**Background**

People recovering from a stroke or hand injury need thousands of slow hand movements, far more than a clinic can give. A brand that sells home therapy aids online wants a powered rehabilitation glove for the right hand. It closes and opens a limp or stiff hand without the wearer's effort. Many buyers live alone and have one good hand.

**Goals**

- Move the whole hand together; single-finger training is not needed.
- Bend knuckles 70°, middle joints 85° and end joints 55°. The little finger's outer two joints share 85°. The thumb's outer two bend 45° and 60°. Take about 3 s each way.
- Carry 0.1 kg at each fingertip, and open each joint with at least 0.1 N m.
- Free the hand within 2 s of a stop or loss of power.
- Go on over an open, limp hand.
- Run for 2 h in all away from the mains.
- Let a faulty glove be replaced alone, without tools.

**Constraints**

- 20,000 sets a year; factory cost up to US$60.
- Reference hand, knuckle to middle joint, index to little: 37, 43, 39, 31 mm; then to end joint: 29, 29, 28, 18 mm. Thumb: 34 mm between its outer two joints.
- At most 200 g worn on hand and arm.
- Anything on the table: within 125 × 125 × 65 mm with nothing plugged in, able to take a 200 N lean, and usable with the hand 1 m away.
- Any line to the glove takes a lasting 40 N tug.
- Accepts the brand's 5 V, 3 A adapter (5.5 × 2.1 mm plug) and its sensor glove (3.5 mm jack).
- Controls wipe clean.

## Design

**What the fingers ask for**

The middle finger is the worst case. Its load sits 86.5 mm ahead of the knuckle, so 0.1 kg asks 0.98 N × 86.5 mm = 0.085 N m there. The middle joint, 43 mm further on, needs 0.043 N m. The hand must also be opened with 0.1 N m, so the drive has to work both ways.

**Keeping the weight off the hand**

| Option | Result at the brief's limits |
|---|---|
| Cables in the palm | At a 10 mm lever the middle finger needs 8.5 N. Five cables close the hand and five more open it, and the first five lie between palm and object. |
| Air drive with its pump on the forearm | Pump 68 g, pack 95 g, two valves 32 g and vent valve 7 g make 202 g, over the limit before any glove or housing. |
| One long bending tube per finger | It spreads the bend along the finger instead of at the joints, and needs several lengths and tools. |
| Bellows over the joints, pump on the table | No pump, pack or valve is worn. One bellows serves every place. **Chosen.** |

All digits share one line. A valve and hose for each digit would add cost for single-finger training that nobody asks for.

Elastic bands could open the hand, but their 0.1 N m would cancel the 0.095 N m that a knuckle has left at 70°. The pump therefore also draws vacuum.

**One bellows, thirteen places**

The bellows is 16.5 mm across with 9 mm necks, a mean of 12.75 mm or 128 mm². At 130 kPa it pushes with about 16.5 N. Its axis lies 19 mm above the joints, which gives 0.31 N m on a straight finger. At −60 kPa it pulls with 7.7 N, or 0.15 N m.

To bend a joint by 85°, eight folds at 2.45 mm pitch open from 19.6 to about 44 mm. Their spring and their arching use up torque as they open. My estimates of what remains are:

| Joint | Needed, N m | Left at end of stroke, N m |
|---|---|---|
| Index, middle, ring knuckle | up to 0.085 | 0.095 |
| Their middle joints | up to 0.043 | 0.05 |
| Their end joints | 0.014 | 0.14 |
| Little knuckle | 0.056 | 0.095 |
| Little outer joints, one bellows | 0.026 and 0.008 | 0.05 |
| Thumb knuckle, end joint | 0.046, 0.012 | 0.17, 0.12 |

The wearer's own joints are the bearings. Rigid links between the bellows set their pitch: 12 mm between clip eyes on index, ring and little finger, 16 mm on middle finger and thumb. A 12 mm link on the middle finger would put the second bellows 10 mm from its joint; 16 mm brings that to 6 mm.

**Holding soft necks without glue**

Each neck is pushed over a barb, and the eye of a 1.2 mm spring-wire clip closes round it. The clip carries the thrust into a soft pad bonded to the cloth. At the fingertip a plug shuts the neck. Its 10.4 mm head cannot slip back through the 8.9 mm eye under vacuum.

**Getting a limp hand in**

The black wrap is open along the palm, so the hand is laid in and the fingertips go into pockets. Three straps cross the gap and hook onto the wrap's pile.

**Hoses that must not kink**

Four barbed tees in a manifold behind the knuckles feed the digits through 6 × 4 mm tube. The tube is rated for a 15 mm bend radius, so no feed tube goes below 16 mm. The index finger has least room, so its first pad is turned 6° toward its port.

The main hose is 1.2 m long and ends in a bayonet plug. A 40 N tug loads the plug's two 2.4 mm pins to 40 / (2 × 4.5 mm²) = 4.4 MPa in shear; bending at their roots governs, with 20 N × 0.9 mm / 1.36 mm³ = 13 MPa. At the glove a crimped ferrule leads it through the manifold's cover into two 3 mm studs.

**Pump, valves and a safe stop**

A bought diaphragm pump gives 4 L/min, +150 and −60 kPa. Closing takes about 0.13 L of free air; 3 s at full flow gives 0.2 L. But if flow falls evenly to nothing at 150 kPa, filling to 130 kPa takes about 1.95 s × 150/130 × ln(150/20) = 4.5 s. Two three-port valves swap the pump's inlet and outlet between room and glove, which saves a second pump. A relief valve opens at 145 kPa.

A normally open vent valve is held shut by current, so a stop or flat pack empties the glove. The power key cuts pump and valves through its own latch, without the controller.

Two 18650 cells hold 3.7 V × 4.4 Ah = 16.3 Wh. At an average of 7.2 W they last 2.3 h. A partition shields them from the motor's heat.

**A table unit that can be leaned on**

The top is one closed sheet with touch keys beneath it. It is taped to a frame that also holds the display board. Four posts carry the frame: 50 N on 16.5 mm² at the screw hole is 3 MPa. Foam sleeves hold pump and motor. Six wire leads join the boards to each other and to pack, pump and valves.

**Materials and tools for 20,000 sets**

| Pieces | Material | Process and what it asks |
|---|---|---|
| Bellows | PP with EPDM | Blow moulded; wall thins from 0.36 mm at roots to 0.18 mm at crests |
| Links, end plugs | PP | Injection moulded in halves, bores cored by pins |
| Clips | Stainless spring steel 301 | Bent wire, eyes closed after fitting |
| Pads, collars | TPU | Injection moulded |
| Hose, feed and bridge tubes | TPU | Cut to length |
| Back panels, pockets | Fabric | Cut flat; the digits stretch them to their double curves |
| Wrap, straps | Fabric | Laser cut flat |
| Manifold, tub, frame, clamp, air plug | ABS | Injection moulded, drafted; slides for side holes |
| Air socket | Acetal | Injection moulded |
| Top | Tinted PC | Injection moulded, polished |
| Stopper | Silicone | Moulded |
| Boards | FR4 | Etched and soldered |
| Sleeves, cushion; film, tape | Foam; PET | Die cut |

The cost aim decides for one bellows mould: 260,000 identical pieces a year share it. Pump, valves, pack, tees, sensor and screws are bought.

**Building and opening it**

Sew the cloth and the manifold's base first, and lay in the tees, with the main hose already crimped on the last. Push each chain together, fit its feed tube and collar, then close the clips and add the pads. Bond the chains to the glove, push their tubes on the tees, and snap on the manifold's cover. In the unit, fit board, pack, air line, pump and valves from above, then the lid. Four screws from below open it for service.

**Check against the brief**

| Target | Verdict |
|---|---|
| Whole hand together | Met: one common line |
| Reference hand | Met: every driven joint lies between its bellows' eyes; the little end joint is closest, 0.5 mm inside |
| Joint angles, 3 s | Angles to be tested; time likely missed at 4.5 s, as pump flow falls while pressure rises: a stronger pump is needed |
| 0.1 kg at fingertips | To be tested; the middle finger has 0.01 N m to spare at its knuckle and 0.007 N m at its middle joint, before its own weight; 24 g centred 43 mm out would use up the knuckle's margin, so this has to be worked out and the bellows enlarged if it falls short |
| Opening at 0.1 N m | To be tested; estimated 0.11 to 0.15 |
| Free within 2 s | To be tested; estimated 1 s |
| Goes on a limp hand | To be tested with wearers |
| 2 h run | Met with a new pack only: 2.3 h in all; 12% less capacity brings it below 2 h, so lasting use and a stronger pump need a larger pack; the power latch drops after an hour, and the user switches on again |
| Glove replaced alone | Met: bayonet plug |
| 200 g worn | To be tested; estimated 150 g with hose |
| 125 × 125 × 65 mm | Met: 111 × 105 × 56 mm over the air socket |
| 1 m away | Met: 1.2 m hose |
| 200 N lean | To be tested; one post alone would see 200 / 16.5 = 12 MPa; panel bending is open, and needs ribs if the display board sags the 0.25 mm to the valves' hooks |
| 40 N lasting tug | To be tested; the ferrule has to keep the tug off the little finger's first link, which is estimated to stand only 25 N; creep of the plug's ABS pins has to be worked out, and acetal used if it is too great |
| Adapter and sensor glove | Openings for both plugs are drawn; the sockets on the main board aren't in the model yet |
| Wipe-clean controls | Met: no opening in the top |
| 20,000 a year, US$60 | Not costed; one bellows mould, one pump and one air line serve it, but parts, moulds and sewing still need quotes |

Three more risks stay open. Folds 3.75 mm deep at this pitch need a mould trial. The life of folds and clips needs a cycling test. The root of the thumb is not driven, so the wearer or a helper sets it round the object; the brand has yet to say whether that suits people living alone.

design.py (build123d, millimetres) builds the pieces and their assembly, and ends with product, the parts list, where each made piece names the folder of its shop programs. Its other words: bodies: what moves as one, the first standing still; joins: how the copies of a body hold; joints: a tree, each at 0 in the pose drawn; order: each copy with the way it comes from, and how far; show: about six seconds of the product at work; stands: false if it is held, hung or bolted down; mounted: what a wall, door or bench holds; prop: only held or worked on; slings: cloth or cord fast to two bodies; yearly: how many are made in a year; spec: the ratings, loads, sizes and flows of such a product; drives: what moves each axis; tools: tool points with their payload; harnesses: wires and cables with their ends, holds and runs, cut to length. Part 1 of 3:

FILE: design.py
"""Pneumatic hand rehabilitation glove (right hand, size M) with its table-top pump unit.

The pump fills and empties thirteen bellows on the back of the glove. The wearer's joints are the axes,
so the hand and forearm stand in the design as props.
"""
import math
from functools import cache

from build123d import *


# ---------------------------------------------------------------- sizes: actuator chains
BELLOWS_D, FOLDS, FOLD_PITCH = 16.5, 8, 2.45        # the folds open from 20 to 44, which bends a joint by 85 degrees
CREST_R, ROOT_R, CREST_WALL, ROOT_WALL = 0.5, 0.2, 0.18, 0.36       # V folds; the wall thins as it is blown outward
NECK_D, NECK_END = 9, 11.8
BEAD_D, BEAD_R, BEAD_END, BEAD_CROWN = 10.4, 0.55, 13.3, 0.1        # the end plug's head, ahead of the fingertip's eye
MOUTH_D = 8                      # a neck narrows past its eye, and seals on the spigot by its own stretch, also in the eye's throat
EYE = 10.5                       # from the middle of a bellows to each clip eye
RISE, LEVER = 10.5, 19           # chain axis above the cloth, and above the finger's joints
LINK_D, LINK_BORE, LINK_MOUTH = 7, 4.8, 5.4
FLANGE_D, FLANGE_T, FLANGE_Z = 9.4, 0.7, NECK_END - EYE + 0.2       # a neck is pushed home against the flange
SPIGOT_D, BARB_D, BARB_Z, SPIGOT_END = 8.6, 8.9, -1.4, -3.2         # a link's end inside a neck, measured from the eye that crimps it
END_BARB_D = 9.8                 # the end plug's barb is wider than the eye, so that the pressure cannot drive it out
FEED_BORE, FEED_BARB_D, FEED_BARB, FEED_TIP = 2.6, 4.8, 1, 3.8      # the barb for a 6 x 4 tube; crest and tip lie so far past the eye
HOSE_D, HOSE_BORE = 6, 4
SQUEEZE = 0.3                    # soft bores are this much smaller than what they grip
SPANS = {"Short": 12, "Medium": 16, "Long": 21}     # between the two eyes of a clip
WIRE_D, WIRE_BEND, LEG_FLARE = 1.2, 1.8, 16
RAIL_Y = (NECK_D + WIRE_D - 0.1) / 2                # also an eye's radius, so that closing it bends only the legs
PAD_W, PAD_T, PAD_R, PAD_SHORT, TIP_SPAN, TIP_CORNER = 13.4, 2.2, 1.5, 0.8, 11, 2
TIP_SOLE, TIP_ROOF, TIP_TOE = 0.8, 0.9, 2.5
COLLAR_D, COLLAR_FRONT, COLLAR_REAR = 11.5, -3, 2.8

# ---------------------------------------------------------------- sizes: glove
BACK = Pos(43, 62, 159.5) * Rot(0, -10, 0) * Rot(-2, 0, 0)     # the crown of the back of the hand; x runs to the wrist
ARCH_R = 51.5                    # across the back of the hand
ROCK = 2                         # vacuum rocks the fingers' first pads in the nap
CLOTH, NAP = 1.5, 0.3            # laminate; how far pads sink into it
CROWN = LEVER - RISE + NAP       # top of the cloth above the joints
FINGER_W, SEAM_Z = 22, 1.5       # the side seam lies where a sleeve is widest
BACK_FULL, BELLY_FULL = 2.6, 2.1 # a sleeve's section above and below that seam: 2 is an ellipse, more is squarer
TIP_ROUND, TIP_DROP, TIP_RISE = 13, 10, 31          # lengths over which a tip rounds off: in plan, on its back and on its belly
SLIT_D, SLITS = 4, {"Finger": (-8.5, -9), "Thumb": (-14, -9)}     # the slit across a pocket, behind which it flares into a loop
STITCH_PITCH, STITCH_L, STITCH_EDGE = 2, 1.6, 1.2   # the stitches along a seam
ZIGZAG, RUNNING = (50, -50), (0,)                   # their angles to it
SEAM_TAPE_W, SEAM_TAPE_T, SEAM_TAPE_Z = 10, 0.3, 4  # under each cross seam
# x of the knuckle bellows' rear eye, angle round the arch, splay, and how far vacuum lifts the finger above the back of the hand
KNUCKLES = {"index": (-2, -33, 3, 8), "middle": (-6, -11, 1, 9), "ring": (-6, 11, -1, 8.5), "little": (-6, 33.5, -3, 8)}
INDEX_SWING, INDEX_SEAT = 3.5, Rot(0, 0.8, 6)       # the index's knuckle bellows and first pad are turned toward its port in the manifold
THUMB = Pos(11, -68.4, -46) * Rot(0, 0, 20) * Rot(0, -2, 0) * Rot(60, 0, 0) * Pos(0, 0, -LEVER)
THUMB_SEAT = Rot(5, -2.5, 0)     # the thumb's first pad lies flat on the wrap
# clips between the bellows, joints from the knuckle bellows' middle, cloth seams, fingertip
DIGITS = {
    "index": (("Short", "Short"), (0, 37, 66), (19, 46), "Finger"),
    "middle": (("Medium", "Medium"), (0, 43, 72), (14.5, 53), "Finger"),
    "ring": (("Short", "Short"), (-2, 37, 65), (14.5, 46), "Finger"),
    "little": (("Short",), (-6, 25, 43), (15.5, 36), "Little"),
    "thumb": (("Medium",), (2, 36), (18.5,), "Thumb"),
}
# The sleeves, from the tip to past the last cross seam at x = 0: x, the two sides, back, belly
SLEEVES = {
    "Finger": [(x, -FINGER_W / 2, FINGER_W / 2, CROWN, belly) for x, belly in ((-48.5, -7), (-20, -8.2), (-9, -9.2), (3, -14))],
    "Little": [(x, -FINGER_W / 2, FINGER_W / 2, CROWN, belly) for x, belly in ((-30, -9), (-8, -9.3), (3, -11))],
    "Thumb": [(-45, -12, 10.5, CROWN, -9.5), (-30, -11.5, 12, CROWN, -9.5), (-14, -9.5, 14, CROWN, -10), (-3, -12, 14.5, CROWN, -12),
              (8, -9, 18, CROWN, -13), (19, -13.5, 34, CROWN + 1.7, -13), (32, -18, 38, CROWN + 2.2, -13)],     # its root laps over the wrap
}
SCALLOP = [(-52, 0), (-46, SEAM_Z), (-35, 2.8), (-25, 1), (-17, -2), (-8, -5.5), (5, -7.5), (30, -8)]      # the open side of a sleeve, behind the loop
# The knuckle panels, each along its own digit: rear edge, and the two sides
KNUCKLE_PANELS = {"index": (16, -12, 11.3), "middle": (17, -11.1, 12.1), "ring": (17, -12.1, 11.3), "little": (19, -11.7, 12), "thumb": (5.5, -20, 16.5)}
OPEN_SIDED = ("index", "little")
CROTCHES = [[(-26, -10.8), (-23.7, -8.6)], [(0, -7)], [(23.7, -8.8), (26.3, -11.4)], []]        # (y, z) of the cloth after each finger
KNUCKLE_X, KNUCKLE_RIDGES = range(-38, 8, 4), -27   # the fingers' ridges start to run out here
KNUCKLE_TOP, KNUCKLE_SIDE, KNUCKLE_FULL = -1.7, -23, 1.55           # into this arch under the wrap
FINGER_AXES = (("knuckle", 70), ("middle joint", 85), ("end joint", 55))
# One bellows spans the little finger's last two joints, which share its 85 degrees
AXES = {"index": FINGER_AXES, "middle": FINGER_AXES, "ring": FINGER_AXES, "little": (("knuckle", 70), ("middle joint", 50), ("end joint", 35)),
        "thumb": (("knuckle", 45), ("end joint", 60))}
STROKE_S = 3                     # the pump's time for the 0.13 L of free air that close the hand

# Cloth lies round corners (y, z, radius, flare of the next side toward the wrist in degrees), clockwise as seen from the wrist.
# The wrap at its front edge: from the thumb over the back, and round the palm
WRAP_CORNERS = [(-62, -66, 9, -20), (-46.5, -20, 13, -20.5), (-20.5, -2.5, 15, -21.5), (0.5, 1.5, 33, -21.5), (19.5, -2.5, 31, -19.5),
                (45, -19, 16, -11.5), (47, -42.5, 9, 25.5), (-9.5, -59, 12, 27), (-41, -75.5, 9, 9), (-52, -74, 10, -7.5)]
WRAP_SLOPE, WRAP_LENGTH, BINDING_W, BINDING_T = 20, 93, 7, 1
WRAP = Pos(-8, 0, 0) * Rot(0, -WRAP_SLOPE, 0)       # its front edge lies in x = 0 of this frame
# The wrap is open along the palm: (x, y) of the thumb side's edge, then of the flap's, to which the straps are sewn
PALM_GAP, PALM_Z = [(0, -25), (126, 18), (126, 25), (0, -18)], (-72, -35)
WRAP_SEAM_X, WRAP_SEAM_Z = 46, (-68, -40)           # the stitched line from the manifold's end down to the thumb

# Straps: width, then (flat length, angle, radius, skew) for each bend, and the last flat; the round end's centre is the origin
STRAPS = {
    "Web": (23, [(48, 149, 4, -9), (28, -39, 4, -34), (16.5, 70, 7, 27)], 19),
    "Thumb": (22, [(7, 80, 13, -25), (9, 7.5, 47, 7)], 24),
    "Wrist": (22, [(6, 66, 12, -23), (14, 23, 17, -27)], 24),
}
# Their places: x, y, z, then roll round the hand, slope and heading
STRAP_PLACES = {
    "Web": (25, -44.2, -25.5, 65, 12, 189),
    "Thumb": (55, -44.7, -56, 118, 23, 285),
    "Wrist": (77, -36.5, -52.5, 114, 22, 288),
}
HOOKS = {"Web": (4, 19), "Thumb": (-1, 12), "Wrist": (-1, 12)}      # middle and length of the box stitch over each hook patch
HOOK_W, HOOK_T, STITCH_W, STITCH_DEEP = 14, 1, 0.3, 0.3

# ---------------------------------------------------------------- sizes: manifold
PORT_R, PORT_ANGLES = 60, (-27, -9, 9, 27)
# It is sewn square across the hand, which gives the index's tube room for two bends and the straight between them
MANIFOLD = Pos(57, 12, 1.8) * Rot(-15, 5, 0) * Pos(0, 0, -PORT_R)       # origin on the axis of its arch
UNDER_R, END_Z, BASE_T, COVER_WALL = 55.5, 47.5, 1.4, 1.4           # the underside is an arch with level ends
COVER_HALF, COVER_REAR = 34, 9.5
ROOF_Z, ROOF_HALF, ROOF_RAKE, WING_SLOPE = 65.4, 21, 22, 26         # the roof rises toward the fingers, and its wings fall to both sides
VISOR = [(-4.5, 13), (-8.5, ROOF_HALF), (-11.5, COVER_HALF)]        # half of its front edge, in plan
STUD_X, STUD_D, STUD_BARB, STUD_RECESS, EAR_R, THROAT_X = -9.5, 3, 0.7, 5.2, 4, 0
STUD_L = 1.3                     # a stud reaches through its ear into the recess
BASE_FRONT, LUG_T, CATCH_W, CATCH_Z, NOTCH_R = -7, 1.3, 11, 58.5, 2
FERRULE_D, FERRULE_L = 7.4, 4.5  # crimped on the main hose behind the cover's wall
TEE_HUB, TEE_ARM, TEE_CONE = 3, 9, 3        # barbed tees for 4 mm bore
LEAST_BEND = 16                  # the tightest centre-line radius of the 6 x 4 PU tubes, which are rated for 15
HOSE_BEND, HOSE_LEAD = 32, 15
# The feed tubes' bends: radius, and how far their corners lie from the barbs of link and tee
FEED_BENDS = {"index": (LEAST_BEND, 7, 8.1), "middle": (LEAST_BEND, 8.5, 8.5), "ring": (LEAST_BEND, 7.5, 7.5), "little": (20, 8.5, 8.5)}
# The corners of the main hose as it lies, from the unit to the wrist
HOSE_LIE = [(125, 1, 32), (338, 31, 31), (334, -70, 12), (410, -70, 11), (410, 6, 9), (334, 6, 5), (334, -70, 3), (410, -70, 3), (404, 120, 3),
            (292, 117, 3), (183, 103, 93), (156, 103, 160)]

# ---------------------------------------------------------------- sizes: pump unit
UNIT_W, UNIT_R, WALL, DRAFT = 105, 30, 2.2, 1
TUB_Z, CREASE_Z, RIM_Z, TOP_Z = 1.5, 8, 51, 56
TOP_RIM_Z = RIM_Z + 0.3          # a shadow gap: the screws seat the frame's posts, and don't pull on the tape
TUB_TUCK, TUB_EDGE, TOP_EDGE = 3.5, 3.5, 3.5
FLOOR_Z = TUB_Z + WALL
TAPE_T, TAPE_INSET, TAPE_W = 0.2, 4.2, 6
FRAME_Z = TOP_Z - WALL - TAPE_T
FRAME_UNDER, FRAME_SKIRT_Z, MASK_Z = FRAME_Z - WALL, 47, 49
DIFFUSER_W, DIFFUSER_Y = 52, (-9, 36)
SCREW_D, PILOT_D, CLEAR_D, BOSS_D = 2.5, 2, 2.8, 5
SMALL_SCREW_D, SMALL_PILOT_D = 2.2, 1.7
WELLS, WELL_D, WELL_Z = [(x, side * y) for x, y in ((-33, 40.8), (35, 39.5)) for side in (-1, 1)], 8.6, 30
FEET, FOOT_D, FOOT_H = [(x, y) for x in (-36, 36) for y in (-27, 27)], 10, 2
VENTS, VENT_W = [(x, y) for x in range(-18, 19, 6) for y in (-30, 30)], 1.6 # air comes in through the floor
REAR_VENTS = [(x, 40.5) for x in range(-18, 19, 4)]                         # and leaves high in the rear wall
PCB_T, MAIN_Z, DISPLAY_Z = 1.6, 8.5, 47.2
MAIN_OUTLINE = [(9, -46), (28, -46), (28, -32), (46, -32), (49, -22), (49, 22), (46, 32), (29, 32), (29, 46), (22, 49),
                (-7, 49), (-7, 37), (-18, 37), (-18, 29), (-7, 29), (-7, 26), (5, 26), (5, 19), (16.5, 19), (16.5, -9), (9, -9)]
MAIN_SCREWS = [(13, -42), (43, -27), (45, 12), (24.5, 43.5)]
DISPLAY_W, DISPLAY_L, DISPLAY_R = 74, 78, 12
DISPLAY_SCREWS = [(-32, -19), (32, -19), (-26, 31), (26, 31)]
AIR_Z, DATA_Y, DATA_Z, DATA_D, DC_X, DC_Z, DC_D = 27, -2, 12.6, 9, 13, 16.6, 8.5
PUMP_X, PUMP_Z, PUMP_D, MOTOR_D = -6, 19.5, 27, 24.4                        # 370 size diaphragm pump
PUMP_END, PUMP_STEP, PUMP_HEAD, PUMP_PORT, PUMP_TAG = -42, -11, 16, 5, 8
# Head and motor each lie in a foam sleeve: diameter, the sleeve's ends, the cradle's ribs and the edges of the clamp's strap
MOUNTS = {"Pump": (PUMP_D, (-10, 16), (-6, -1.5, 8.5, 13), (3, 16.5)), "Motor": (MOTOR_D, (-35, -20), (-33, -28.5, -24), (-28, -20))}
SLEEVE_T, SLEEVE_SQUEEZE, SLEEVE_ARC = 2, 0.6, 350
CLAMP_X = (PUMP_X - 17.8, PUMP_X + 17.8)
CLAMP_SCREWS = [*[(x, MOUNTS["Pump"][2][-1]) for x in CLAMP_X], (CLAMP_X[0], MOUNTS["Motor"][2][-1])]
DECK_Z, DECK_T, RIB = 34, 2.2, 1.2
VALVE_W, VALVE_H, VALVE_Y, VALVE_HEAD = 15, 12, (-11, 9), 8                 # 3/2 valves
SNAP_W, SNAP_BARB, SNAP_HEAD = 6, 0.6, 0.85                                 # the hooks that hold them
VALVE_Z, OUTLET_X, INLET_X = DECK_Z + VALVE_H / 2, 16, 37
SIDE_PORT_Y = VALVE_Y[1] + VALVE_HEAD / 2
NOZZLE_D, NOZZLE_BORE, NOZZLE_L = 3.3, 2, 6
TUBE_D, TUBE_BORE, TUBE_BEND, LINE_BARB = 5, 2.5, 8, 3                      # silicone tubes, stretched over 3 mm barbs
LINE_X, LINE_PITCH, LINE_HUB, LINE_ARM = 24, 16.5, 2.6, 8                   # the four tees of the glove line
SENSOR_Y, SENSOR_Z = 2 * LINE_PITCH, MAIN_Z + PCB_T + 4
BLEED_X, BLEED_Y, BLEED_L, BLEED_W, BLEED_H = -25, 44, 15, 10, 11           # the vent valve's closed end and its frame
BLEED_RIBS, BLEED_BEND = (-21, -15), 6                                      # its cradle, and its tube's bends
PACK_X, PACK_W, PACK_L, PACK_H, PACK_Z, PACK_RIBS = -37, 18.5, 69, 37, 4.5, (-20, 20)    # two 18650 cells
BAY_W, BAY_L, BAY_Z, PARTITION_Y, PARTITION_Z = 19, 70.4, 24, (-34, 24), 30
CUSHION_T, CUSHION_SQUEEZE = 3, 1
PORT = Pos(UNIT_W / 2 - (RIM_Z - AIR_Z) * math.tan(math.radians(DRAFT)), 0, AIR_Z) * Rot(0, 90 + DRAFT, 0)     # z out of the right wall
SOCKET_D, SOCKET_L, SOCKET_THREAD, SOCKET_FLAT, SOCKET_SHANK = 12, 6, 10, 4.6, 5.5
SOCKET_BORE, SOCKET_MOUTH, SOCKET_FLOOR, ORING_Z = 7.2, 8.4, -3.4, -0.8
PLUG_D, PLUG_NECK, PLUG_GRIP, PLUG_END, PLUG_RIB_PITCH = 11.5, 6.8, 8, 17, 2.5
LOCK_PIN_D, LOCK_Z, LOCK_TURN, LOCK_PLAY, LOCK_NUB = 2.4, 2.7, 44, 0.2, 0.4 # the plug's bayonet
RING_T, RING_PRELOAD = 1.4, 0.25                                            # the stopper's ring is its spring
PEG_X, PEG_Z, PEG_D, PEG_STEM, PEG_GRIP, PEG_FLANGE_D, PEG_FLANGE_T = 8.7, 19, 4.6, 6, 9.7, 8.7, 2
NOSE_D, NOSE_L = 2.9, 5                                                     # for the plug's bore
TETHER_W, TETHER_T, TETHER_BOW, TETHER_BEND = 2.6, 1.2, 15.5, 5

# The panel: digits (x, y, width, height), lamps (x, y, window width, window height) and keys
NUMERALS = [(x, -1, 5, 10.4) for x in (-8.6, -1.2, 8.4, 15.8)] + [(x, 17, 6.6, 13.6) for x in (-19.5, 19.5)]
LAMPS = [*[(x, -4, 1.2, 3.6) for x in (-21, -18.6, -16.2)], (3.6, 1.4, 1.2, 2.4), (3.6, -3.4, 1.2, 2.4), (-3.6, 16.5, 6, 4), (3.6, 16.5, 6, 4),
         *[(x, 30.5, 11, 6) for x in (-13, 0, 13)]]
KEYS, KEY_D = [(0, -15.5), *[(18.4 * (k - 1.5), -33) for k in range(4)]], 8
SEGMENTS = [(0, 2), (1, 1), (1, -1), (0, -2), (-1, -1), (-1, 1), (0, 0)]    # a to g
CELLS = [(x + i * w / 2, y + j * h / 4, *((1.2, h / 2 - 1.8) if i else (w - 1.8, 1.2))) for x, y, w, h in NUMERALS for i, j in SEGMENTS] + LAMPS
MASKS = [CELLS[:28], CELLS[28:35], CELLS[35:42], LAMPS[:3], LAMPS[5:7], LAMPS[7:]]      # the cells that share a block of light wells
KEY_WIRE, KEY_SPRING_L = 0.4, round(TOP_Z - WALL - DISPLAY_Z - PCB_T, 1)


# ---------------------------------------------------------------- shapes that several pieces use
def point(place, x=0, y=0, z=0):
    return (place * Pos(x, y, z)).position


def way(place, x=0, y=0, z=0):
    return point(place, x, y, z) - place.position


def block(x0, x1, y0, y1, z0, z1):
    return Solid.make_box(x1 - x0, y1 - y0, z1 - z0, Plane((x0, y0, z0)))


def turned(profile):
    """A solid of revolution about z from (radius, z) corners."""
    with BuildPart() as part:
        with BuildSketch(Plane.XZ):
            Polygon(*profile, align=None)
        revolve(axis=Axis.Z)
    return part.part


def post(d, z_root, z_tip, draft=0.6):
    """A boss or core pin that is d across at its tip."""
    return turned([(0, z_root), (d / 2 + abs(z_tip - z_root) * math.tan(math.radians(draft)), z_root), (d / 2, z_tip), (0, z_tip)])


def rib(x0, x1, y0, y1, z_root, z_tip, draft=0.6):
    """A drafted rib or core blade with the given sizes at its tip."""
    grow = 2 * abs(z_tip - z_root) * math.tan(math.radians(draft))
    with BuildPart() as part:
        for z, more in ((z_root, grow), (z_tip, 0)):
            with BuildSketch(Plane(((x0 + x1) / 2, (y0 + y1) / 2, z))):
                Rectangle(x1 - x0 + more, y1 - y0 + more)
        loft(ruled=True)
    return part.part


def route(corners, radius):
    """Lines and arcs, in order, through the corners."""
    corners, edges = [Vector(c) for c in corners], []
    here = corners[0]
    for before, corner, after in zip(corners, corners[1:], corners[2:]):
        come, go = (corner - before).normalized(), (after - corner).normalized()
        back = radius * math.tan(math.radians(come.get_angle(go)) / 2)
        edges += [Edge.make_line(here, corner - come * back), Edge.make_tangent_arc(corner - come * back, come, corner + go * back)]
        here = corner + go * back
    return edges + [Edge.make_line(here, corners[-1])]


def swept(edges, d, bore=0):
    with BuildPart() as part:
        with BuildSketch(Plane(edges[0] @ 0, z_dir=edges[0] % 0)):
            Circle(d / 2)
            if bore:
                Circle(bore / 2, mode=Mode.SUBTRACT)
        sweep(path=Wire(edges))
    return part.part


def tube(d, bore, length):
    with BuildPart() as part:
        with BuildSketch():
            Circle(d / 2)
            Circle(bore / 2, mode=Mode.SUBTRACT)
        extrude(amount=length)
    return part.part


def halved(rings):
    """A further ring between each two, on curves that don't overshoot."""
    def middle(values, k):
        rates = [b - a for a, b in zip(values, values[1:])]
        slopes = [rates[0], *[2 * p * q / (p + q) if p * q > 0 else 0 for p, q in zip(rates, rates[1:])], rates[-1]]
        return (values[k] + values[k + 1]) / 2 + (slopes[k] - slopes[k + 1]) / 8

    more = rings[:1]
    for k, ring in enumerate(rings[1:]):
        more += [[Vector(*[middle(values, k) for values in zip(*line)]) for line in zip(*rings)], ring]
    return more


def skin(rings, inset=0):
    """A smooth solid through rings of points, each in a plane x = constant, drawn in by inset."""
    wires = []
    for k, ring in enumerate(rings):
        before, after, points = rings[max(k - 1, 0)], rings[min(k + 1, len(rings) - 1)], []
        steps = list(range(len(ring) + 1))
        outline = Edge.make_spline(ring, periodic=True, parameters=steps)
        sense = math.copysign(1, sum(a.Y * b.Z - a.Z * b.Y for a, b in zip(ring, ring[1:] + ring[:1])))
        for i, p in enumerate(ring):
            along = Vector(outline.geom_adaptor().DN(i, 1))
            inward = Vector(0, -along.Z, along.Y).normalized() * sense
            run = after[i] - before[i]
            points.append(p + inward * inset * math.hypot(1, run.dot(inward) / run.X))
        wires.append(Wire([Edge.make_spline(points, periodic=True, parameters=steps)]))
    return Solid.make_loft(wires)


def oval(x, width, top, bottom, mid=0, full=(2.6, 2.2), y=0, count=16):
    """A ring of points; full is 2 for an ellipse and more for a squarer back and belly."""
    ring = []
    for k in range(count):
        c, s = math.sin(2 * math.pi * (k + 0.5) / count), -math.cos(2 * math.pi * (k + 0.5) / count)
        power, high = (2 / full[0], top - mid) if s > 0 else (2 / full[1], bottom - mid)
        ring.append(Vector(x, y + width / 2 * math.copysign(abs(c) ** power, c), mid + high * abs(s) ** power))
    return ring


# ---------------------------------------------------------------- where the digits lie on the back of the hand
def arch_place(digit):
    """A finger's place on the arch across the back of the hand, at the height of its chain."""
    x, angle, _, _ = KNUCKLES[digit]
    half = SPANS["Long"] / 2
    return Pos(x + half, 0, -ARCH_R) * Rot(-angle, 0, 0) * Pos(0, 0, ARCH_R + RISE) * Rot(0, ROCK, 0) * Pos(-half, 0, 0)


def base_place(digit):
    """The chain's axis at the rear eye of the knuckle bellows, with z out of the cloth."""
    if digit == "thumb":
        return THUMB * Pos(EYE, 0, LEVER) * THUMB_SEAT
    place = arch_place(digit)
    if digit == "index":
        return Pos(point(knuckle_bellows_place(digit), EYE) - place.position) * place * INDEX_SEAT
    return place


def knuckle_bellows_place(digit):
    if digit == "thumb":
        return THUMB * Pos(0, 0, LEVER)
    _, angle, splay, lift = KNUCKLES[digit]
    place = Pos(arch_place(digit).position) * Rot(0, 0, splay / 2) * Rot(0, (lift + ROCK) / 2, 0) * Pos(-EYE, 0, 0)
    if digit == "index":                                    # swung about its front eye, along the cloth
        return place * Pos(-EYE, 0, 0) * Rot(-angle, 0, INDEX_SWING) * Rot(angle, 0, 0) * Pos(EYE, 0, 0)
    return place


def digit_place(digit):
    """On the line of the joints, under the knuckle bellows; the digit points along -x."""
    if digit == "thumb":
        return THUMB
    _, _, splay, lift = KNUCKLES[digit]
    return Pos(point(knuckle_bellows_place(digit), -EYE)) * Rot(0, 0, splay) * Rot(0, lift, 0) * Pos(EYE, 0, -LEVER)


# ---------------------------------------------------------------- cloth
# Wrap and cuff binding are cut flat and only rolled, so each is a pattern of planes and cylinders (the middle of its thickness) and its stitches.
def last(corners, x0, x1, inset):
    """A solid with flat sides and round corners, drawn in by inset; the corners are given in x = 0."""
    sides = []
    for (y, z, _, flare), (y1, z1, _, _) in zip(corners, corners[1:] + corners[:1]):
        out = (Vector(0, z - z1, y1 - y).normalized() - Vector(math.tan(math.radians(flare)), 0, 0)).normalized()
        sides.append(Plane((0, y, z), z_dir=out).offset(-inset))
    creases = [before.intersect(side) for before, side in zip(sides[-1:] + sides, sides)]
    front, rear = ([crease.intersect(Plane.YZ.offset(x)) for crease in creases] for x in (x0, x1))
    walls = [[front[k - 1], front[k], rear[k], rear[k - 1]] for k in range(len(corners))]
    with BuildPart() as part:
        add(Solid(Shell([Face(Wire.make_polygon(wall)) for wall in (front, rear, *walls)])))
        for k, (_, _, radius, _) in enumerate(corners):
            if radius:
                hollow = sides[k - 1].z_dir.cross(sides[k].z_dir).X > 0
                fillet(part.edges().sort_by_distance((front[k] + rear[k]) / 2)[0], radius + (inset if hollow else -inset))
    return part.part


def trimmed(faces, trim):
    return [piece for face in faces for piece in (face & trim or Compound()).faces()]


def mantle(corners, x0, x1, inset=CLOTH / 2):
    return last(corners, x0, x1, inset).faces().filter_by(Axis.X, reverse=True)


def stitched(faces, edges, slants):
    """Stitches along edges on a pattern; each is a plane on the pattern, with x along the thread."""
    planes = []
    for row in Wire.combine(edges, 0.01):
        count = int(row.length / STITCH_PITCH)
        for k in range(count):
            at, along = row @ ((k + 0.5) / count), row % ((k + 0.5) / count)
            normal = min(faces, key=lambda face: face.distance_to(at)).normal_at(at)
            planes.append(Plane(at, (along - normal * along.dot(normal)).rotate(Axis((0, 0, 0), normal), slants[k % len(slants)]), normal))
    return planes


def stitches(faces, start, end, slants, y=(-90, 90)):
    """A row of stitches where the cloth crosses a line from (x, z) to (x, z)."""
    knife = Face.extrude(Edge.make_line((start[0], y[0], start[1]), (end[0], y[0], end[1])), (0, y[1] - y[0], 0))
    return stitched(faces, [edge for face in faces for edge in (face.intersect(knife) or Compound()).edges()], slants)


def cloth(faces, seams=(), thick=CLOTH):
    """A pattern with its thickness, and the dents that its stitches draw into it."""
    middle = Shell(faces)
    outside = Solid.thicken(middle, thick / 2).faces().filter_by(lambda face: face.distance_to(middle) > thick / 3)
    with BuildPart() as part:
        add(Solid.thicken(Shell(outside), -thick))
        if seams:
            with Locations(*[plane.offset(thick / 2) for plane in seams]):
                Box(STITCH_L, STITCH_W, 2 * STITCH_DEEP, mode=Mode.SUBTRACT)
    return part.part


def opened(faces):
    with BuildPart() as gap:
        with BuildSketch(Plane(WRAP.inverse() * Pos(0, 0, PALM_Z[0]))):
            Polygon(*PALM_GAP, align=None)
        extrude(amount=PALM_Z[1] - PALM_Z[0])
    return [piece for face in faces for piece in (face - gap.part).faces()]


def wrap_pattern():
    faces = opened(mantle(WRAP_CORNERS, 0, WRAP_LENGTH))
    return faces, [*stitches(faces, (STITCH_EDGE, -20), (STITCH_EDGE, 10), ZIGZAG), *stitches(faces, (STITCH_EDGE, -72), (STITCH_EDGE, -44), ZIGZAG, (-90, -50)),
                   *stitches(faces, *[(WRAP_SEAM_X, z) for z in WRAP_SEAM_Z], RUNNING, (-90, -30))]


def make_wrap():
    """The black loop cloth round hand and wrist. It lies open while the fingers go into their pockets, and the three straps close it."""
    return cloth(*wrap_pattern())


def make_cuff_binding():
    x = WRAP_LENGTH - BINDING_W
    faces = opened(trimmed(mantle(WRAP_CORNERS, 0, WRAP_LENGTH, -BINDING_T / 2), block(x, WRAP_LENGTH + 1, -90, 90, -140, 30)))
    return cloth(faces, stitches(faces, (x + STITCH_EDGE, -120), (x + STITCH_EDGE, 0), ZIGZAG), BINDING_T)


# ---------------------------------------------------------------- sleeves
# Each cross seam is flush, flatlocked over a heat-sealed tape, and all but the little finger's second lie under a bonded pad; tape and pad lap both panels and carry the pull.
FINGERS = Rot(0, KNUCKLES["index"][3], 0)       # the frame of the last across the knuckles
LAST_FOOT = 18                   # a last's straight sides run on so far from the seam


def eased(rows, x):
    """The row at x, on curves through the rows that don't overshoot."""
    k = max(0, sum(row[0] <= x for row in rows[:-1]) - 1)
    run, row = rows[k + 1][0] - rows[k][0], []
    t = (x - rows[k][0]) / run
    for column in list(zip(*rows))[1:]:
        rates = [(b - a) / (after[0] - before[0]) for a, b, before, after in zip(column, column[1:], rows, rows[1:])]
        slopes = [rates[0], *[2 * p * q / (p + q) if p * q > 0 else 0 for p, q in zip(rates, rates[1:])], rates[-1]]
        row.append(column[k] + run * t * (rates[k] * t * (3 - 2 * t) + (1 - t) * (slopes[k] * (1 - t) - slopes[k + 1] * t)))
    return row


def bow(x, y0, y1, z, high, full=BACK_FULL):
    """Points across x, from one side at z over a crown that is so high to the other."""
    turns = [(-math.cos(math.pi * k / 12), math.sin(math.pi * k / 12)) for k in range(13)]
    return [Vector(x, (y0 + y1) / 2, z) + Vector(0, c * (y1 - y0) / 2, s * high) / (abs(c) ** full + abs(s) ** full) ** (1 / full) for c, s in turns]


def bow_line(points):
    ends = [Vector(0, 0, b.Z - a.Z) for a, b in (points[:2], points[-2:])]
    return Edge.make_spline(points, ends, parameters=list(range(len(points))), scale=False)


def lofted(bows, foot):
    """A last through bows, each on two straight legs that end at z = foot."""
    with BuildPart() as part:
        for points in bows:
            first, final = (Vector(p.X, p.Y, foot) for p in (points[0], points[-1]))
            add(Face(Wire([bow_line(points), Edge.make_line(points[-1], final), Edge.make_line(final, first), Edge.make_line(first, points[0])])))
        loft()
    return part.part


@cache
def sleeve_last(kind, inset, side=1):
    """The back (side 1) or the belly (side -1) of a sleeve with its round tip, drawn in by inset."""
    rows, widest, bows = SLEEVES[kind], SEAM_Z - 0.2 * side, []
    tip, length = rows[0][0] + inset, rows[-1][0] - rows[0][0] - inset
    count = round(length / 4)
    for d in [0.04, 0.2, 0.6, 1.3, 2.4, 4, *[6 + (length - 6) * k / count for k in range(count + 1)]]:
        y0, y1, back, belly = eased(rows, tip + d)
        wide, high = (math.sqrt(1 - max(0, 1 - d / (run - inset)) ** 2) for run in (TIP_ROUND, TIP_DROP if side > 0 else TIP_RISE))
        y, half = (y0 + y1) / 2, ((y1 - y0) / 2 - inset) * wide
        crown, full = (back - inset, BACK_FULL) if side > 0 else (belly + inset, BELLY_FULL)
        bows.append(bow(tip + d, y - half, y + half, widest, (crown - widest) * high, full))
    return lofted(bows, SEAM_Z - side * LAST_FOOT)


def finger_bow(x, inset=0):
    return bow(x, inset - FINGER_W / 2, FINGER_W / 2 - inset, SEAM_Z - 0.2, CROWN - inset - SEAM_Z + 0.2)


def finger_last(inset):
    return lofted([finger_bow(x, inset) for x in (-60, 10)], SEAM_Z - LAST_FOOT)


@cache
def knuckle_last(inset):
    """The back across the knuckles: a ridge for each finger, which runs out into one arch where the wrap begins."""
    bows, edge = [], Plane(FINGERS.inverse() * WRAP * Rot(0, 90, 0))
    for x in KNUCKLE_X:
        ridges, points = [], []
        for digit, shown, crotch in zip(KNUCKLES, (slice(9), slice(2, 11), slice(2, 11), slice(4, 13)), CROTCHES):
            place = FINGERS.inverse() * digit_place(digit)
            centre = point(place, x - place.position.X)
            ridges += [(centre.Y + p.Y, centre.Z + p.Z) for p in finger_bow(0)[shown]] + crotch
        for y, z in ridges:
            out = y / ridges[0 if y < 0 else -1][0]
            under = KNUCKLE_SIDE + (KNUCKLE_TOP - KNUCKLE_SIDE) * (1 - out ** KNUCKLE_FULL) ** (1 / KNUCKLE_FULL)
            t = min(max((x - KNUCKLE_RIDGES) / (Axis((0, y, under), (1, 0, 0)).intersect(edge).X - KNUCKLE_RIDGES), 0), 1)
            points.append(Vector(x, y, z + (under - z) * t * t * (3 - 2 * t)))
        line = bow_line(points).geom_adaptor()
        bows.append([p + Vector(line.DN(k, 1)).cross(Vector(1, 0, 0)).normalized() * inset for k, p in enumerate(points)])
    return lofted(bows, KNUCKLE_SIDE - LAST_FOOT)


def root_last(digit, inset):
    """The last under a knuckle panel, in the digit's frame."""
    if digit == "thumb":
        return Pos(-DIGITS[digit][2][0], 0, 0) * sleeve_last("Thumb", inset)
    return digit_place(digit).inverse() * FINGERS * knuckle_last(inset)


def scallop(digit):
    """The room under a finger's open sides."""
    line = [(x * DIGITS[digit][2][-1] / -SCALLOP[1][0], z) for x, z in SCALLOP]
    with BuildPart() as part:
        with BuildSketch(Plane.XZ):
            with BuildLine():
                Spline(*line)
                Polyline(line[-1], (line[-1][0], -20), (line[0][0], -20), line[0])
            make_face()
        extrude(amount=FINGER_W, both=True)
    return part.part


def stretched(outside, inside, room, *cuts):
    """The cloth between two lasts, as far as it lies in the room."""
    with BuildPart() as part:
        add(room)
        add(outside, mode=Mode.INTERSECT)
        for scrap in (inside, *cuts):
            add(scrap, mode=Mode.SUBTRACT)
    return part.part


def knuckle_panel(digit):
    rear, y0, y1 = KNUCKLE_PANELS[digit]
    room = block(-DIGITS[digit][2][0], rear, y0, y1, -3 if digit == "thumb" else -12, 30)
    return stretched(root_last(digit, 0), root_last(digit, CLOTH), room, *[scallop(digit)] * (digit in OPEN_SIDED))


def make_index_knuckle_panel():
    return knuckle_panel("index")


def make_middle_knuckle_panel():
    return knuckle_panel("middle")


def make_ring_knuckle_panel():
    return knuckle_panel("ring")


def make_little_knuckle_panel():
    return knuckle_panel("little")


def make_thumb_knuckle_panel():
    return knuckle_panel("thumb")


def finger_panel(digit):
    start, end = DIGITS[digit][2]
    return stretched(finger_last(0), finger_last(CLOTH), block(-end, -start, -20, 20, -12, 20), scallop(digit))


def make_finger_panel():
    return finger_panel("index")


def make_long_finger_panel():
    return finger_panel("middle")


def make_ring_finger_panel():
    return finger_panel("ring")


def make_short_finger_panel():
    return finger_panel("little")


def tape_room():
    return block(-SEAM_TAPE_W / 2, SEAM_TAPE_W / 2, -20, 20, SEAM_TAPE_Z, 20)


def make_seam_tape():
    return stretched(finger_last(CLOTH), finger_last(CLOTH + SEAM_TAPE_T), tape_room())


def make_thumb_seam_tape():
    return stretched(sleeve_last("Thumb", CLOTH), sleeve_last("Thumb", CLOTH + SEAM_TAPE_T), tape_room())


def tip_panel(kind):
    """With the dents of the stitches that hold the pocket."""
    with BuildPart() as part:
        add(stretched(sleeve_last(kind, 0), sleeve_last(kind, CLOTH), block(-60, 0, -20, 20, SEAM_Z, 20)))
        row = (sleeve_last(kind, 0) & block(-60, 0, -20, 20, SEAM_Z + STITCH_EDGE, 20)).faces().sort_by(Axis.Z)[0].outer_wire()
        count = int(row.length / STITCH_PITCH / 1.5)
        with Locations(*[Plane(row @ (k / count), row % (k / count), (0, 0, 1)) for k in range(count) if (row @ (k / count)).X < -STITCH_L]):
            Box(STITCH_L, 2 * STITCH_DEEP, STITCH_W, mode=Mode.SUBTRACT)
    return part.part


def pocket(kind):
    with BuildPart() as part:
        add(stretched(sleeve_last(kind, 0, -1), sleeve_last(kind, CLOTH, -1), block(-60, 0, -20, 20, -20, SEAM_Z)))
        if kind in SLITS:
            with BuildSketch(Plane.XZ):
                with Locations(SLITS[kind]):
                    Circle(SLIT_D / 2)
            extrude(amount=FINGER_W, both=True, mode=Mode.SUBTRACT)
    return part.part


def make_finger_tip_panel():
    return tip_panel("Finger")


def make_finger_pocket():
    return pocket("Finger")


def make_little_tip_panel():
    return tip_panel("Little")


def make_little_pocket():
    return pocket("Little")


def make_thumb_tip_panel():
    return tip_panel("Thumb")


def make_thumb_pocket():
    return pocket("Thumb")


# ---------------------------------------------------------------- straps
def strap(kind):
    width, bends, tail = STRAPS[kind]
    with BuildPart() as part:
        with BuildSketch():
            Circle(width / 2)
            Rectangle(width, width, align=(Align.MAX, Align.CENTER), mode=Mode.INTERSECT)
        extrude(amount=CLOTH)
        place, before = Location(), 0
        for flat, angle, radius, skew in [*bends, (tail, 0, 0, 0)]:
            lean, half = math.tan(math.radians(skew)), width / 2
            with BuildSketch(Plane(place)):
                Polygon((half * before, -half), (flat + half * lean, -half), (flat - half * lean, half), (-half * before, half), align=None)
            extrude(amount=CLOTH)
            if angle:                                       # a skew bend is a piece of a helix
                drop, slide = radius if angle > 0 else -radius - CLOTH, math.radians(abs(angle)) * (radius + CLOTH / 2) * lean
                turns = [place * Pos(flat, 0, 0) * Rot(0, 0, skew) * Pos(0, -slide * k / 8, -drop) * Rot(0, angle * k / 8, 0) * Pos(0, 0, drop) for k in range(9)]
                for turn in turns:
                    with BuildSketch(Plane(point(turn, z=CLOTH / 2), way(turn, y=1), way(turn, x=1))):
                        Rectangle(width * math.hypot(1, lean), CLOTH)
                loft()
                place, before = turns[-1] * Rot(0, 0, -skew), lean
        middle, length = HOOKS[kind]
        with BuildSketch(Plane((middle, 0, CLOTH))):        # the box stitch over the hook patch
            Rectangle(length + STITCH_W, HOOK_W + STITCH_W)
            Rectangle(length - STITCH_W, HOOK_W - STITCH_W, mode=Mode.SUBTRACT)
        extrude(amount=-STITCH_DEEP, mode=Mode.SUBTRACT)
    return part.part


def strap_place(kind):
    x, y, z, roll, slope, heading = STRAP_PLACES[kind]
    return Pos(x, y, z) * Rot(roll, 0, 0) * Rot(0, slope, 0) * Rot(0, 0, heading)


def make_web_strap():
    return strap("Web")


def make_thumb_strap():
    return strap("Thumb")


def make_wrist_strap():
    return strap("Wrist")


def hook_patch(kind):
    with BuildPart() as part:
        with BuildSketch():
            RectangleRounded(HOOKS[kind][1] + 2, HOOK_W + 2, 2)
        extrude(amount=HOOK_T)
    return part.part


def make_hook_patch():
    return hook_patch("Web")


def make_short_hook_patch():
    return hook_patch("Thumb")


# ---------------------------------------------------------------- actuator chains
def fold_line(root_r, crest_r):
    """One face of the folds, from neck to neck: arcs round the centres of roots and crests, and the flanks that touch them."""
    root, crest = Vector(NECK_D / 2 + ROOT_R, 0), Vector(BELLOWS_D / 2 - CREST_R, FOLD_PITCH / 2)
    half = 90 - math.degrees(math.atan2(crest.Y, crest.X - root.X) - math.asin((root_r + crest_r) / (crest - root).length))
    with BuildLine() as line:
        arcs = []
        for k in range(FOLDS + 1):
            up = Vector(0, (k - FOLDS / 2) * FOLD_PITCH)
            arcs.append(CenterArc(root + up, root_r, 180 + half * (k > 0), -half * ((k > 0) + (k < FOLDS))))
            if k < FOLDS:
                arcs.append(CenterArc(crest + up, crest_r, -half, 2 * half))
        for a, b in zip(arcs, arcs[1:]):
            Line(a @ 1, b @ 0)
    return line.edges()


def folded(inside=False, end=NECK_END):
    """The outside or the inside of a bellows as a solid."""
    root_wall, crest_wall = (ROOT_WALL, CREST_WALL) if inside else (0, 0)
    folds = fold_line(ROOT_R + root_wall, CREST_R - crest_wall)
    neck, shoulder = NECK_D / 2 - root_wall, FOLDS * FOLD_PITCH / 2
    mouth, knee = MOUTH_D / 2 - root_wall, EYE - 0.4 * root_wall
    upper = [(neck, shoulder), (neck, knee), (mouth, knee + neck - mouth), (mouth, end), (0, end)]
    with BuildPart() as part:
        with BuildSketch(Plane.XZ):
            with BuildLine():
                add(folds)
                Polyline(*upper, *[(r, -z) for r, z in upper[::-1]])
            make_face()
        revolve(axis=Axis.Z)
    return part.part


def make_bellows():
    """Blown at the length that it has on a straight finger, so that its own spring helps to open the hand."""
    with BuildPart() as part:
        add(folded())
        add(folded(inside=True), mode=Mode.SUBTRACT)
    return part.part


def across(p):
    return Vector(p.X, -p.Y, p.Z)


def clip_eye(x, side, rail, rise=RISE):
    """From the rail on one side up a leg, round the neck and down to the other rail; the rails run toward rail * x."""
    ring, flare = RAIL_Y, math.radians(LEG_FLARE)
    foot, centre = Vector(x, side * RAIL_Y, WIRE_D / 2 - rise), Vector(x, 0, 0)
    up, out = Vector(0, -side * math.sin(flare), math.cos(flare)), Vector(0, side * math.cos(flare), math.sin(flare))
    reach = foot + out * WIRE_BEND - centre
    knee = foot + up * (-reach.dot(up) - math.sqrt(reach.dot(up) ** 2 - reach.length ** 2 + (ring + WIRE_BEND) ** 2))
    throat = centre + (knee + out * WIRE_BEND - centre).normalized() * ring
    heel, ankle = foot + Vector(rail * WIRE_BEND, 0, 0), foot + up * WIRE_BEND
    loop = Edge.make_three_point_arc(throat, centre + Vector(0, 0, ring), across(throat))
    return [Edge.make_tangent_arc(heel, (-rail, 0, 0), ankle), Edge.make_line(ankle, knee), Edge.make_tangent_arc(knee, up, throat), loop,
            Edge.make_tangent_arc(across(throat), loop % 1, across(knee)), Edge.make_line(across(knee), across(ankle)),
            Edge.make_tangent_arc(across(ankle), -across(up), across(heel))]


def clip_path(span, eye=clip_eye):
    """One wire: an eye at x = 0, an eye at x = span, and its ends almost meeting, end to end, under the pad."""
    front, rear = eye(0, 1, 1), eye(span, -1, -1)
    tail = Vector(span / 2 - WIRE_BEND - 0.4, 0, 0)
    return [Edge.make_line(front[0] @ 0 + tail, front[0] @ 0), *front, Edge.make_line(front[-1] @ 1, rear[0] @ 0), *rear,
            Edge.make_line(rear[-1] @ 1, rear[-1] @ 1 - tail)]


def tip_clip_path(eye=clip_eye):
    """One eye, and a foot whose ends turn in to close it"""
    legs = eye(TIP_SPAN, 1, -1, RISE - TIP_SOLE)

    def foot(heel, up, side):
        toe = Vector(TIP_TOE, heel.Y, heel.Z)
        return [toe + up.rotate(Axis.X, side * (90 - LEG_FLARE)) * (RAIL_Y - 0.4), toe, heel]

    return [*route(foot(legs[0] @ 0, legs[0] % 1, 1), WIRE_BEND), *legs, *route(foot(legs[-1] @ 1, -(legs[-1] % 0), -1)[::-1], WIRE_BEND)]


def make_short_clip():
    return swept(clip_path(SPANS["Short"]), WIRE_D)


def make_medium_clip():
    return swept(clip_path(SPANS["Medium"]), WIRE_D)


def make_long_clip():
    return swept(clip_path(SPANS["Long"]), WIRE_D)


def make_tip_clip():
    return swept(tip_clip_path(), WIRE_D)


def pad_grooves():
    """For the rails of a clip"""
    with BuildPart() as part:
        with BuildSketch(Plane.YZ):
            with Locations((-RAIL_Y, 0), (RAIL_Y, 0)):
                SlotOverall(2 * WIRE_D, WIRE_D, rotation=90)
        extrude(amount=SPANS["Long"])
    return part.part

def pad_pocket(length=TIP_SPAN):
    """For the foot of a tip clip, which the bellows' thrust pushes home; a sole lies between wire and fingertip"""
    with BuildPart() as part:
        with BuildSketch(Plane((TIP_TOE - WIRE_D / 2, 0, TIP_SOLE))):
            RectangleRounded(length + WIRE_BEND, 2 * RAIL_Y + WIRE_D, WIRE_BEND, align=(Align.MIN, Align.CENTER))
        extrude(amount=WIRE_D)
    return part.part


def pad(span, thick, room, corner=0):
    """Its whole sole is bonded into the knit with PU adhesive, which also pots the clip's rails; no needle has to pass under a chain."""
    with BuildPart() as part:
        with BuildSketch(Plane((span / 2, 0, 0))) as plan:
            Rectangle(span - 2 * PAD_SHORT, PAD_W)
            if corner:
                chamfer(plan.vertices().group_by(Axis.X)[-1], corner)
            fillet(plan.vertices().group_by(Axis.X)[0] if corner else plan.vertices(), PAD_R)
        extrude(amount=thick, taper=3)
        fillet(part.edges().group_by(Axis.Z)[-1], 0.5)
        add(room, mode=Mode.SUBTRACT)
    return part.part


def saddle_pad(size):
    return pad(SPANS[size], PAD_T, pad_grooves())


def make_short_pad():
    return saddle_pad("Short")


def make_medium_pad():
    return saddle_pad("Medium")


def make_long_pad():
    return saddle_pad("Long")


def make_tip_pad():
    return pad(TIP_SPAN, TIP_SOLE + WIRE_D + TIP_ROOF, pad_pocket(), TIP_CORNER)


def neck_seat(barb_d):
    """(radius, z) from the bore of a link or end plug over its barb and spigot; the eye is at z = 0.
    The neck is pushed over the barb up to the flange, and the eye crimps it on the spigot."""
    spigot, stop = SPIGOT_D / 2, FLANGE_Z
    return [(LINK_BORE / 2 + 0.15, stop), (LINK_MOUTH / 2, SPIGOT_END), (LINK_D / 2, SPIGOT_END), (barb_d / 2, BARB_Z), (spigot, BARB_Z + 0.2),
            (spigot, stop)]


def link_end():
    """From the neck's seat over the flange to the shank."""
    stop = FLANGE_Z
    return [*neck_seat(BARB_D), (FLANGE_D / 2, stop), (FLANGE_D / 2, stop + FLANGE_T), (LINK_D / 2 + 0.3, stop + FLANGE_T + 0.3), (LINK_D / 2, stop + FLANGE_T + 0.9)]


def link(span):
    return turned([*link_end(), *[(r, span - z) for r, z in link_end()[::-1]], (LINK_BORE / 2, span / 2)])


def make_short_link():
    return link(SPANS["Short"])


def make_medium_link():
    return link(SPANS["Medium"])


FEED_STOP = SPANS["Long"] + COLLAR_FRONT


def make_long_link():
    """Its rear end is a barb for the digit's feed tube."""
    eye, shank = SPANS["Long"], HOSE_BORE / 2 + 0.05
    return turned([*link_end(), (LINK_D / 2, FEED_STOP), (shank, FEED_STOP), (shank, eye + FEED_BARB), (FEED_BARB_D / 2, eye + FEED_BARB),
                   (shank - 0.1, eye + FEED_TIP), (FEED_BORE / 2 + 0.1, eye + FEED_TIP), (FEED_BORE / 2, FEED_STOP - 1), (LINK_BORE / 2 - 0.05, FEED_STOP - 1.5)])


def make_end_plug():
    """Shuts a chain's last neck. The tip clip's eye crimps the neck on its spigot, and cannot pass its head when vacuum pulls the finger open."""
    end = BEAD_END - EYE
    with BuildPart() as part:
        add(turned([(0, FLANGE_Z), *neck_seat(END_BARB_D), (BEAD_D / 2, FLANGE_Z), (BEAD_D / 2, end - BEAD_CROWN), (0, end)]))
        fillet(part.edges().filter_by(GeomType.CIRCLE).group_by(SortBy.RADIUS)[-1], BEAD_R)
    return part.part


def make_collar():
    """It is slid along the feed tube once that is home on the link's barb, and the chain's last eye crimps it behind the crest."""
    bore, seat = HOSE_D / 2 - 0.05, (NECK_D + SQUEEZE) / 2
    return turned([(bore + 0.4, COLLAR_FRONT), (seat - 0.7, COLLAR_FRONT), (seat, -1), (seat, 0.6), (COLLAR_D / 2 - 0.4, 0.6), (COLLAR_D / 2, 1),
                   (COLLAR_D / 2 - 0.1, 2), (seat - 0.4, COLLAR_REAR), (bore + 0.3, COLLAR_REAR), (bore, COLLAR_REAR - 0.3), (bore, COLLAR_FRONT + 1.5)])


# ---------------------------------------------------------------- manifold
def port_place(k):
    return Rot(-PORT_ANGLES[k], 0, 0) * Pos(0, 0, PORT_R)


def arch(lift=0):
    """The room under the manifold, raised by lift."""
    with BuildPart() as part:
        with BuildSketch(Plane.YZ):
            with Locations(Rot(0, 0, -90)):
                Circle(UNDER_R + lift)
            Rectangle(4 * COVER_HALF, 2 * (END_Z + lift))
        extrude(amount=60, both=True)
    return part.part


def hood(inset):
    """The cover's outside, drawn in by inset; it runs on past the visor."""
    half, rake, top = COVER_HALF - inset, math.tan(math.radians(ROOF_RAKE)), ROOF_Z - inset / math.cos(math.radians(ROOF_RAKE))
    side = [(ROOF_HALF, top), (2 * ROOF_HALF, top - ROOF_HALF * math.tan(math.radians(WING_SLOPE))), (2 * ROOF_HALF, 0)]
    with BuildPart() as part:
        with BuildSketch(Plane((COVER_REAR - inset, 0, END_Z - 1))):
            RectangleRounded(50, 2 * half, 3.5 - inset, align=(Align.MAX, Align.CENTER))
        extrude(amount=40, taper=0.7)
        with BuildSketch(Plane((20, 0, -20 * rake), x_dir=(0, 1, 0), z_dir=(1, 0, 0))) as roof:
            Polygon(*side[::-1], *[(-y, z) for y, z in side], align=None)
            fillet(roof.vertices().group_by(Axis.Y)[-1], 10 - inset)
        extrude(amount=70, dir=(-1, 0, rake), mode=Mode.INTERSECT)
        if not inset:
            walls = part.faces().filter_by(lambda face: abs(face.normal_at().Z) < 0.1)
            fillet([edge for wall in walls for edge in wall.edges() if edge.bounding_box().min.Z > END_Z], 0.8)
    return part.part


def visor_scrap():
    side = [*VISOR, (VISOR[-1][0], COVER_HALF + 5), (-60, COVER_HALF + 5)]
    with BuildPart() as part:
        with BuildSketch(Plane.XY.offset(END_Z + 2 * EAR_R + 0.5)) as plan:
            Polygon(*side, *[(x, -y) for x, y in side[::-1]], align=None)
            fillet(plan.vertices().group_by(Axis.X)[-1], 8)
        extrude(amount=ROOF_Z)
        add(block(-60, STUD_X - EAR_R - 1, -COVER_HALF - 5, COVER_HALF + 5, 0, ROOF_Z))
    return part.part


def opening(k):
    """The notch in the rear wall for the thumb's tube, or for the main hose, which it pinches."""
    at, r = port_place(k).position, HOSE_D / 2 + (-0.2 if k else 0.1)
    with BuildPart() as part:
        with BuildSketch(Plane.YZ.offset(COVER_REAR)):
            Polygon((at.Y - r - 0.3, END_Z - 1), (at.Y + r + 0.3, END_Z - 1), (at.Y + r, at.Z), (at.Y - r, at.Z), align=None)
            with Locations((at.Y, at.Z)):
                Circle(r)
        extrude(amount=3, both=True)
    return part.part


def stud_place(side):
    """On the inside of the cover's ear, z outward."""
    return Pos(STUD_X, side * (COVER_HALF - COVER_WALL), END_Z + EAR_R) * Rot(-90 * side, 0, 0)


def cheek_scrap(side):
    """What an end of the cover lacks: the throat between visor and ear, and the stud's hole in its recess."""
    eaves = ROOF_Z - (COVER_HALF - ROOF_HALF) * math.tan(math.radians(WING_SLOPE)) - 1.3 * COVER_WALL
    lip = [(x, eaves - x * math.tan(math.radians(ROOF_RAKE))) for x in (THROAT_X, -20)]
    hole, recess = STUD_D / 2 + 0.1, STUD_RECESS / 2
    with BuildPart() as part:
        with BuildSketch(Plane.XZ.offset(-side * (COVER_HALF - COVER_WALL - 0.6))):
            Polygon((STUD_X, END_Z - 1), (STUD_X, END_Z + 2 * EAR_R), (THROAT_X, END_Z + 2 * EAR_R), *lip, (-20, END_Z - 1), align=None)
            with Locations((STUD_X, END_Z + EAR_R)):
                Circle(EAR_R, mode=Mode.SUBTRACT)
        extrude(amount=30, dir=(0, side, 0))
        add(stud_place(side) * turned([(0, -0.6), (hole, -0.6), (hole, STUD_BARB), (recess - 0.4, STUD_BARB), (recess, COVER_WALL), (recess, 29), (0, 29)]))
    return part.part


def catch_window():
    return block(COVER_REAR - COVER_WALL - 0.6, 40, -CATCH_W / 2 - 0.3, CATCH_W / 2 + 0.3, CATCH_Z - 0.1, CATCH_Z + 1.8)


def make_manifold_cover():
    """A thin hood, open toward the fingers under a peaked visor. Its ears snap on the base's studs, and its rear wall on the catch."""
    with BuildPart() as ribs:                               # these hold the middle tees down
        for k in (1, 2):
            at = port_place(k).position
            add(rib(-2.5, 2.5, at.Y - 0.55, at.Y + 0.55, ROOF_Z + 2, at.Z + 3))
        add(hood(COVER_WALL / 2), mode=Mode.INTERSECT)
    with BuildPart() as part:
        add(hood(0))
        for scrap in (hood(COVER_WALL), visor_scrap(), arch(), opening(0), opening(3), cheek_scrap(-1), cheek_scrap(1), catch_window()):
            add(scrap, mode=Mode.SUBTRACT)
        add(ribs.part)
    return part.part


BASE_HALF, BASE_REAR = COVER_HALF - COVER_WALL - 0.2, COVER_REAR - COVER_WALL - 0.3


def lug_bevel():
    """What the lugs' noses lack, so that they hide behind the round ears."""
    with BuildPart() as part:
        with BuildSketch(Plane.XZ):
            Polygon((STUD_X, END_Z - 1), (STUD_X - EAR_R, END_Z - 1), (STUD_X - EAR_R, END_Z + EAR_R), align=None)
        extrude(amount=2 * COVER_HALF, both=True)
    return part.part


def stud(side):
    """Its top is a ramp that spreads the cover's ear; its flanks are straight, and take a tug on the hose."""
    r = STUD_D / 2
    with BuildPart() as part:
        add(turned([(0, -0.8), (r, -0.8), (r, STUD_L), (0, STUD_L)]))
        with BuildSketch(Plane.YZ):
            Polygon((0, STUD_L), (-side * (r + 0.1), STUD_L), (-side * (r + 0.1), -0.2), align=None)
        extrude(amount=STUD_D, both=True, mode=Mode.SUBTRACT)
    return part.part


def make_manifold_base():
    """An arched floor with fences for the bridge tubes, a lug with a stud at each end, and the catch"""
    with BuildPart() as part:
        with BuildSketch(Plane((BASE_REAR, 0, END_Z - 1))):
            Rectangle(BASE_REAR - BASE_FRONT, 2 * BASE_HALF - LUG_T, align=(Align.MAX, Align.CENTER))
        extrude(amount=10, taper=0.7)
        with BuildSketch(Plane((BASE_REAR, 0, UNDER_R))):                   # room for the ferrule
            with Locations((0, -BASE_HALF), (0, BASE_HALF)):
                RectangleRounded(2 * (BASE_REAR - TEE_HUB), 20, NOTCH_R)
        extrude(amount=-10, taper=0.7, mode=Mode.SUBTRACT)
        add(arch(BASE_T), mode=Mode.INTERSECT)
        for angle in (-2 * PORT_ANGLES[2], 0, 2 * PORT_ANGLES[2]):
            at = point(Rot(angle, 0, 0), z=PORT_R)
            add([rib(x - 0.5, x + 0.5, at.Y - 2, at.Y + 2, END_Z, at.Z + 0.5) for x in (-HOSE_D / 2 - 0.6, HOSE_D / 2 + 0.6)])
        for side in (-1, 1):
            add(rib(STUD_X - STUD_D / 2 - 0.5, TEE_HUB - 0.5, *sorted((side * (BASE_HALF - LUG_T), side * (BASE_HALF - 0.1))), END_Z - 1, END_Z + EAR_R + STUD_D / 2 + 0.5))
            add(stud_place(side) * stud(side))
        with BuildSketch(Plane.XZ):
            Polygon((BASE_REAR - 2.6, END_Z), (BASE_REAR - 0.2, END_Z), (BASE_REAR - 0.2, CATCH_Z), (BASE_REAR + STUD_BARB, CATCH_Z),
                    (BASE_REAR + STUD_BARB, CATCH_Z + 0.5), (BASE_REAR - 0.2, CATCH_Z + 1.6), (BASE_REAR - 1.3, CATCH_Z + 1.6), align=None)
        extrude(amount=CATCH_W / 2, both=True)
        add(lug_bevel(), mode=Mode.SUBTRACT)
        add(arch(), mode=Mode.SUBTRACT)
        with Locations(*[(x, y) for x in (-5, 5.5) for y in (-16, -9, 9, 16)]):     # it is sewn to the wrap through these
            add(post(1.5, UNDER_R + 3, END_Z), mode=Mode.SUBTRACT)
    return part.part


def tee(bore, hub, arm):
    """A barbed tee for tube of that bore: the run along y, the branch toward -x."""
    barb = turned([(0, 0), (bore / 2 + 0.6, 0), (bore / 2 + 0.6, hub), (bore / 2 + 0.1, hub), (bore / 2 + 0.1, arm - TEE_CONE), (bore * 0.6, arm - TEE_CONE), (bore / 2 - 0.1, arm), (0, arm)])
    with BuildPart() as part:
        Box(*[bore + 1.5] * 3)
        fillet(part.edges(), 0.1)
        arms = (Rot(90, 0, 0), Rot(-90, 0, 0), Rot(0, -90, 0))
        with Locations(*arms):
            add(barb)
            Cylinder(bore / 3, arm, align=(Align.CENTER, Align.CENTER, Align.MIN), mode=Mode.SUBTRACT)
        Box(*[bore * 0.75] * 3, mode=Mode.SUBTRACT)
    return part.part


def make_manifold_tee():
    return tee(HOSE_BORE, TEE_HUB, TEE_ARM)


def bridge_path():
    """Between the two middle tees; the other bridges are turned round the arch."""
    half = math.radians(PORT_ANGLES[2])
    return route([point(port_place(1), y=TEE_HUB), (0, 0, PORT_R / math.cos(half)), point(port_place(2), y=-TEE_HUB)], LEAST_BEND)


def make_bridge_tube():
    return swept(bridge_path(), HOSE_D, HOSE_BORE)


def feed_ends(digit):
    """The crests of the link's barb and of the tee's."""
    return point(base_place(digit), SPANS["Long"] + FEED_BARB), point(MANIFOLD * port_place(list(KNUCKLES).index(digit)), TEE_CONE - TEE_ARM)


FEED_ON, TEE_ON = FEED_BARB - COLLAR_FRONT - 0.1, TEE_ARM - TEE_CONE - TEE_HUB - 0.2        # how far a tube goes on past each crest


def feed_path(digit):
    (start, end), axis, port, (radius, lead, tail) = feed_ends(digit), way(base_place(digit), x=1), way(MANIFOLD, x=1), FEED_BENDS[digit]
    return route([start - axis * FEED_ON, start + axis * lead, end - port * tail, end + port * TEE_ON], radius)


def make_index_feed_tube():
    return swept(feed_path("index"), HOSE_D, HOSE_BORE)


def make_middle_feed_tube():
    return swept(feed_path("middle"), HOSE_D, HOSE_BORE)


def make_ring_feed_tube():
    return swept(feed_path("ring"), HOSE_D, HOSE_BORE)
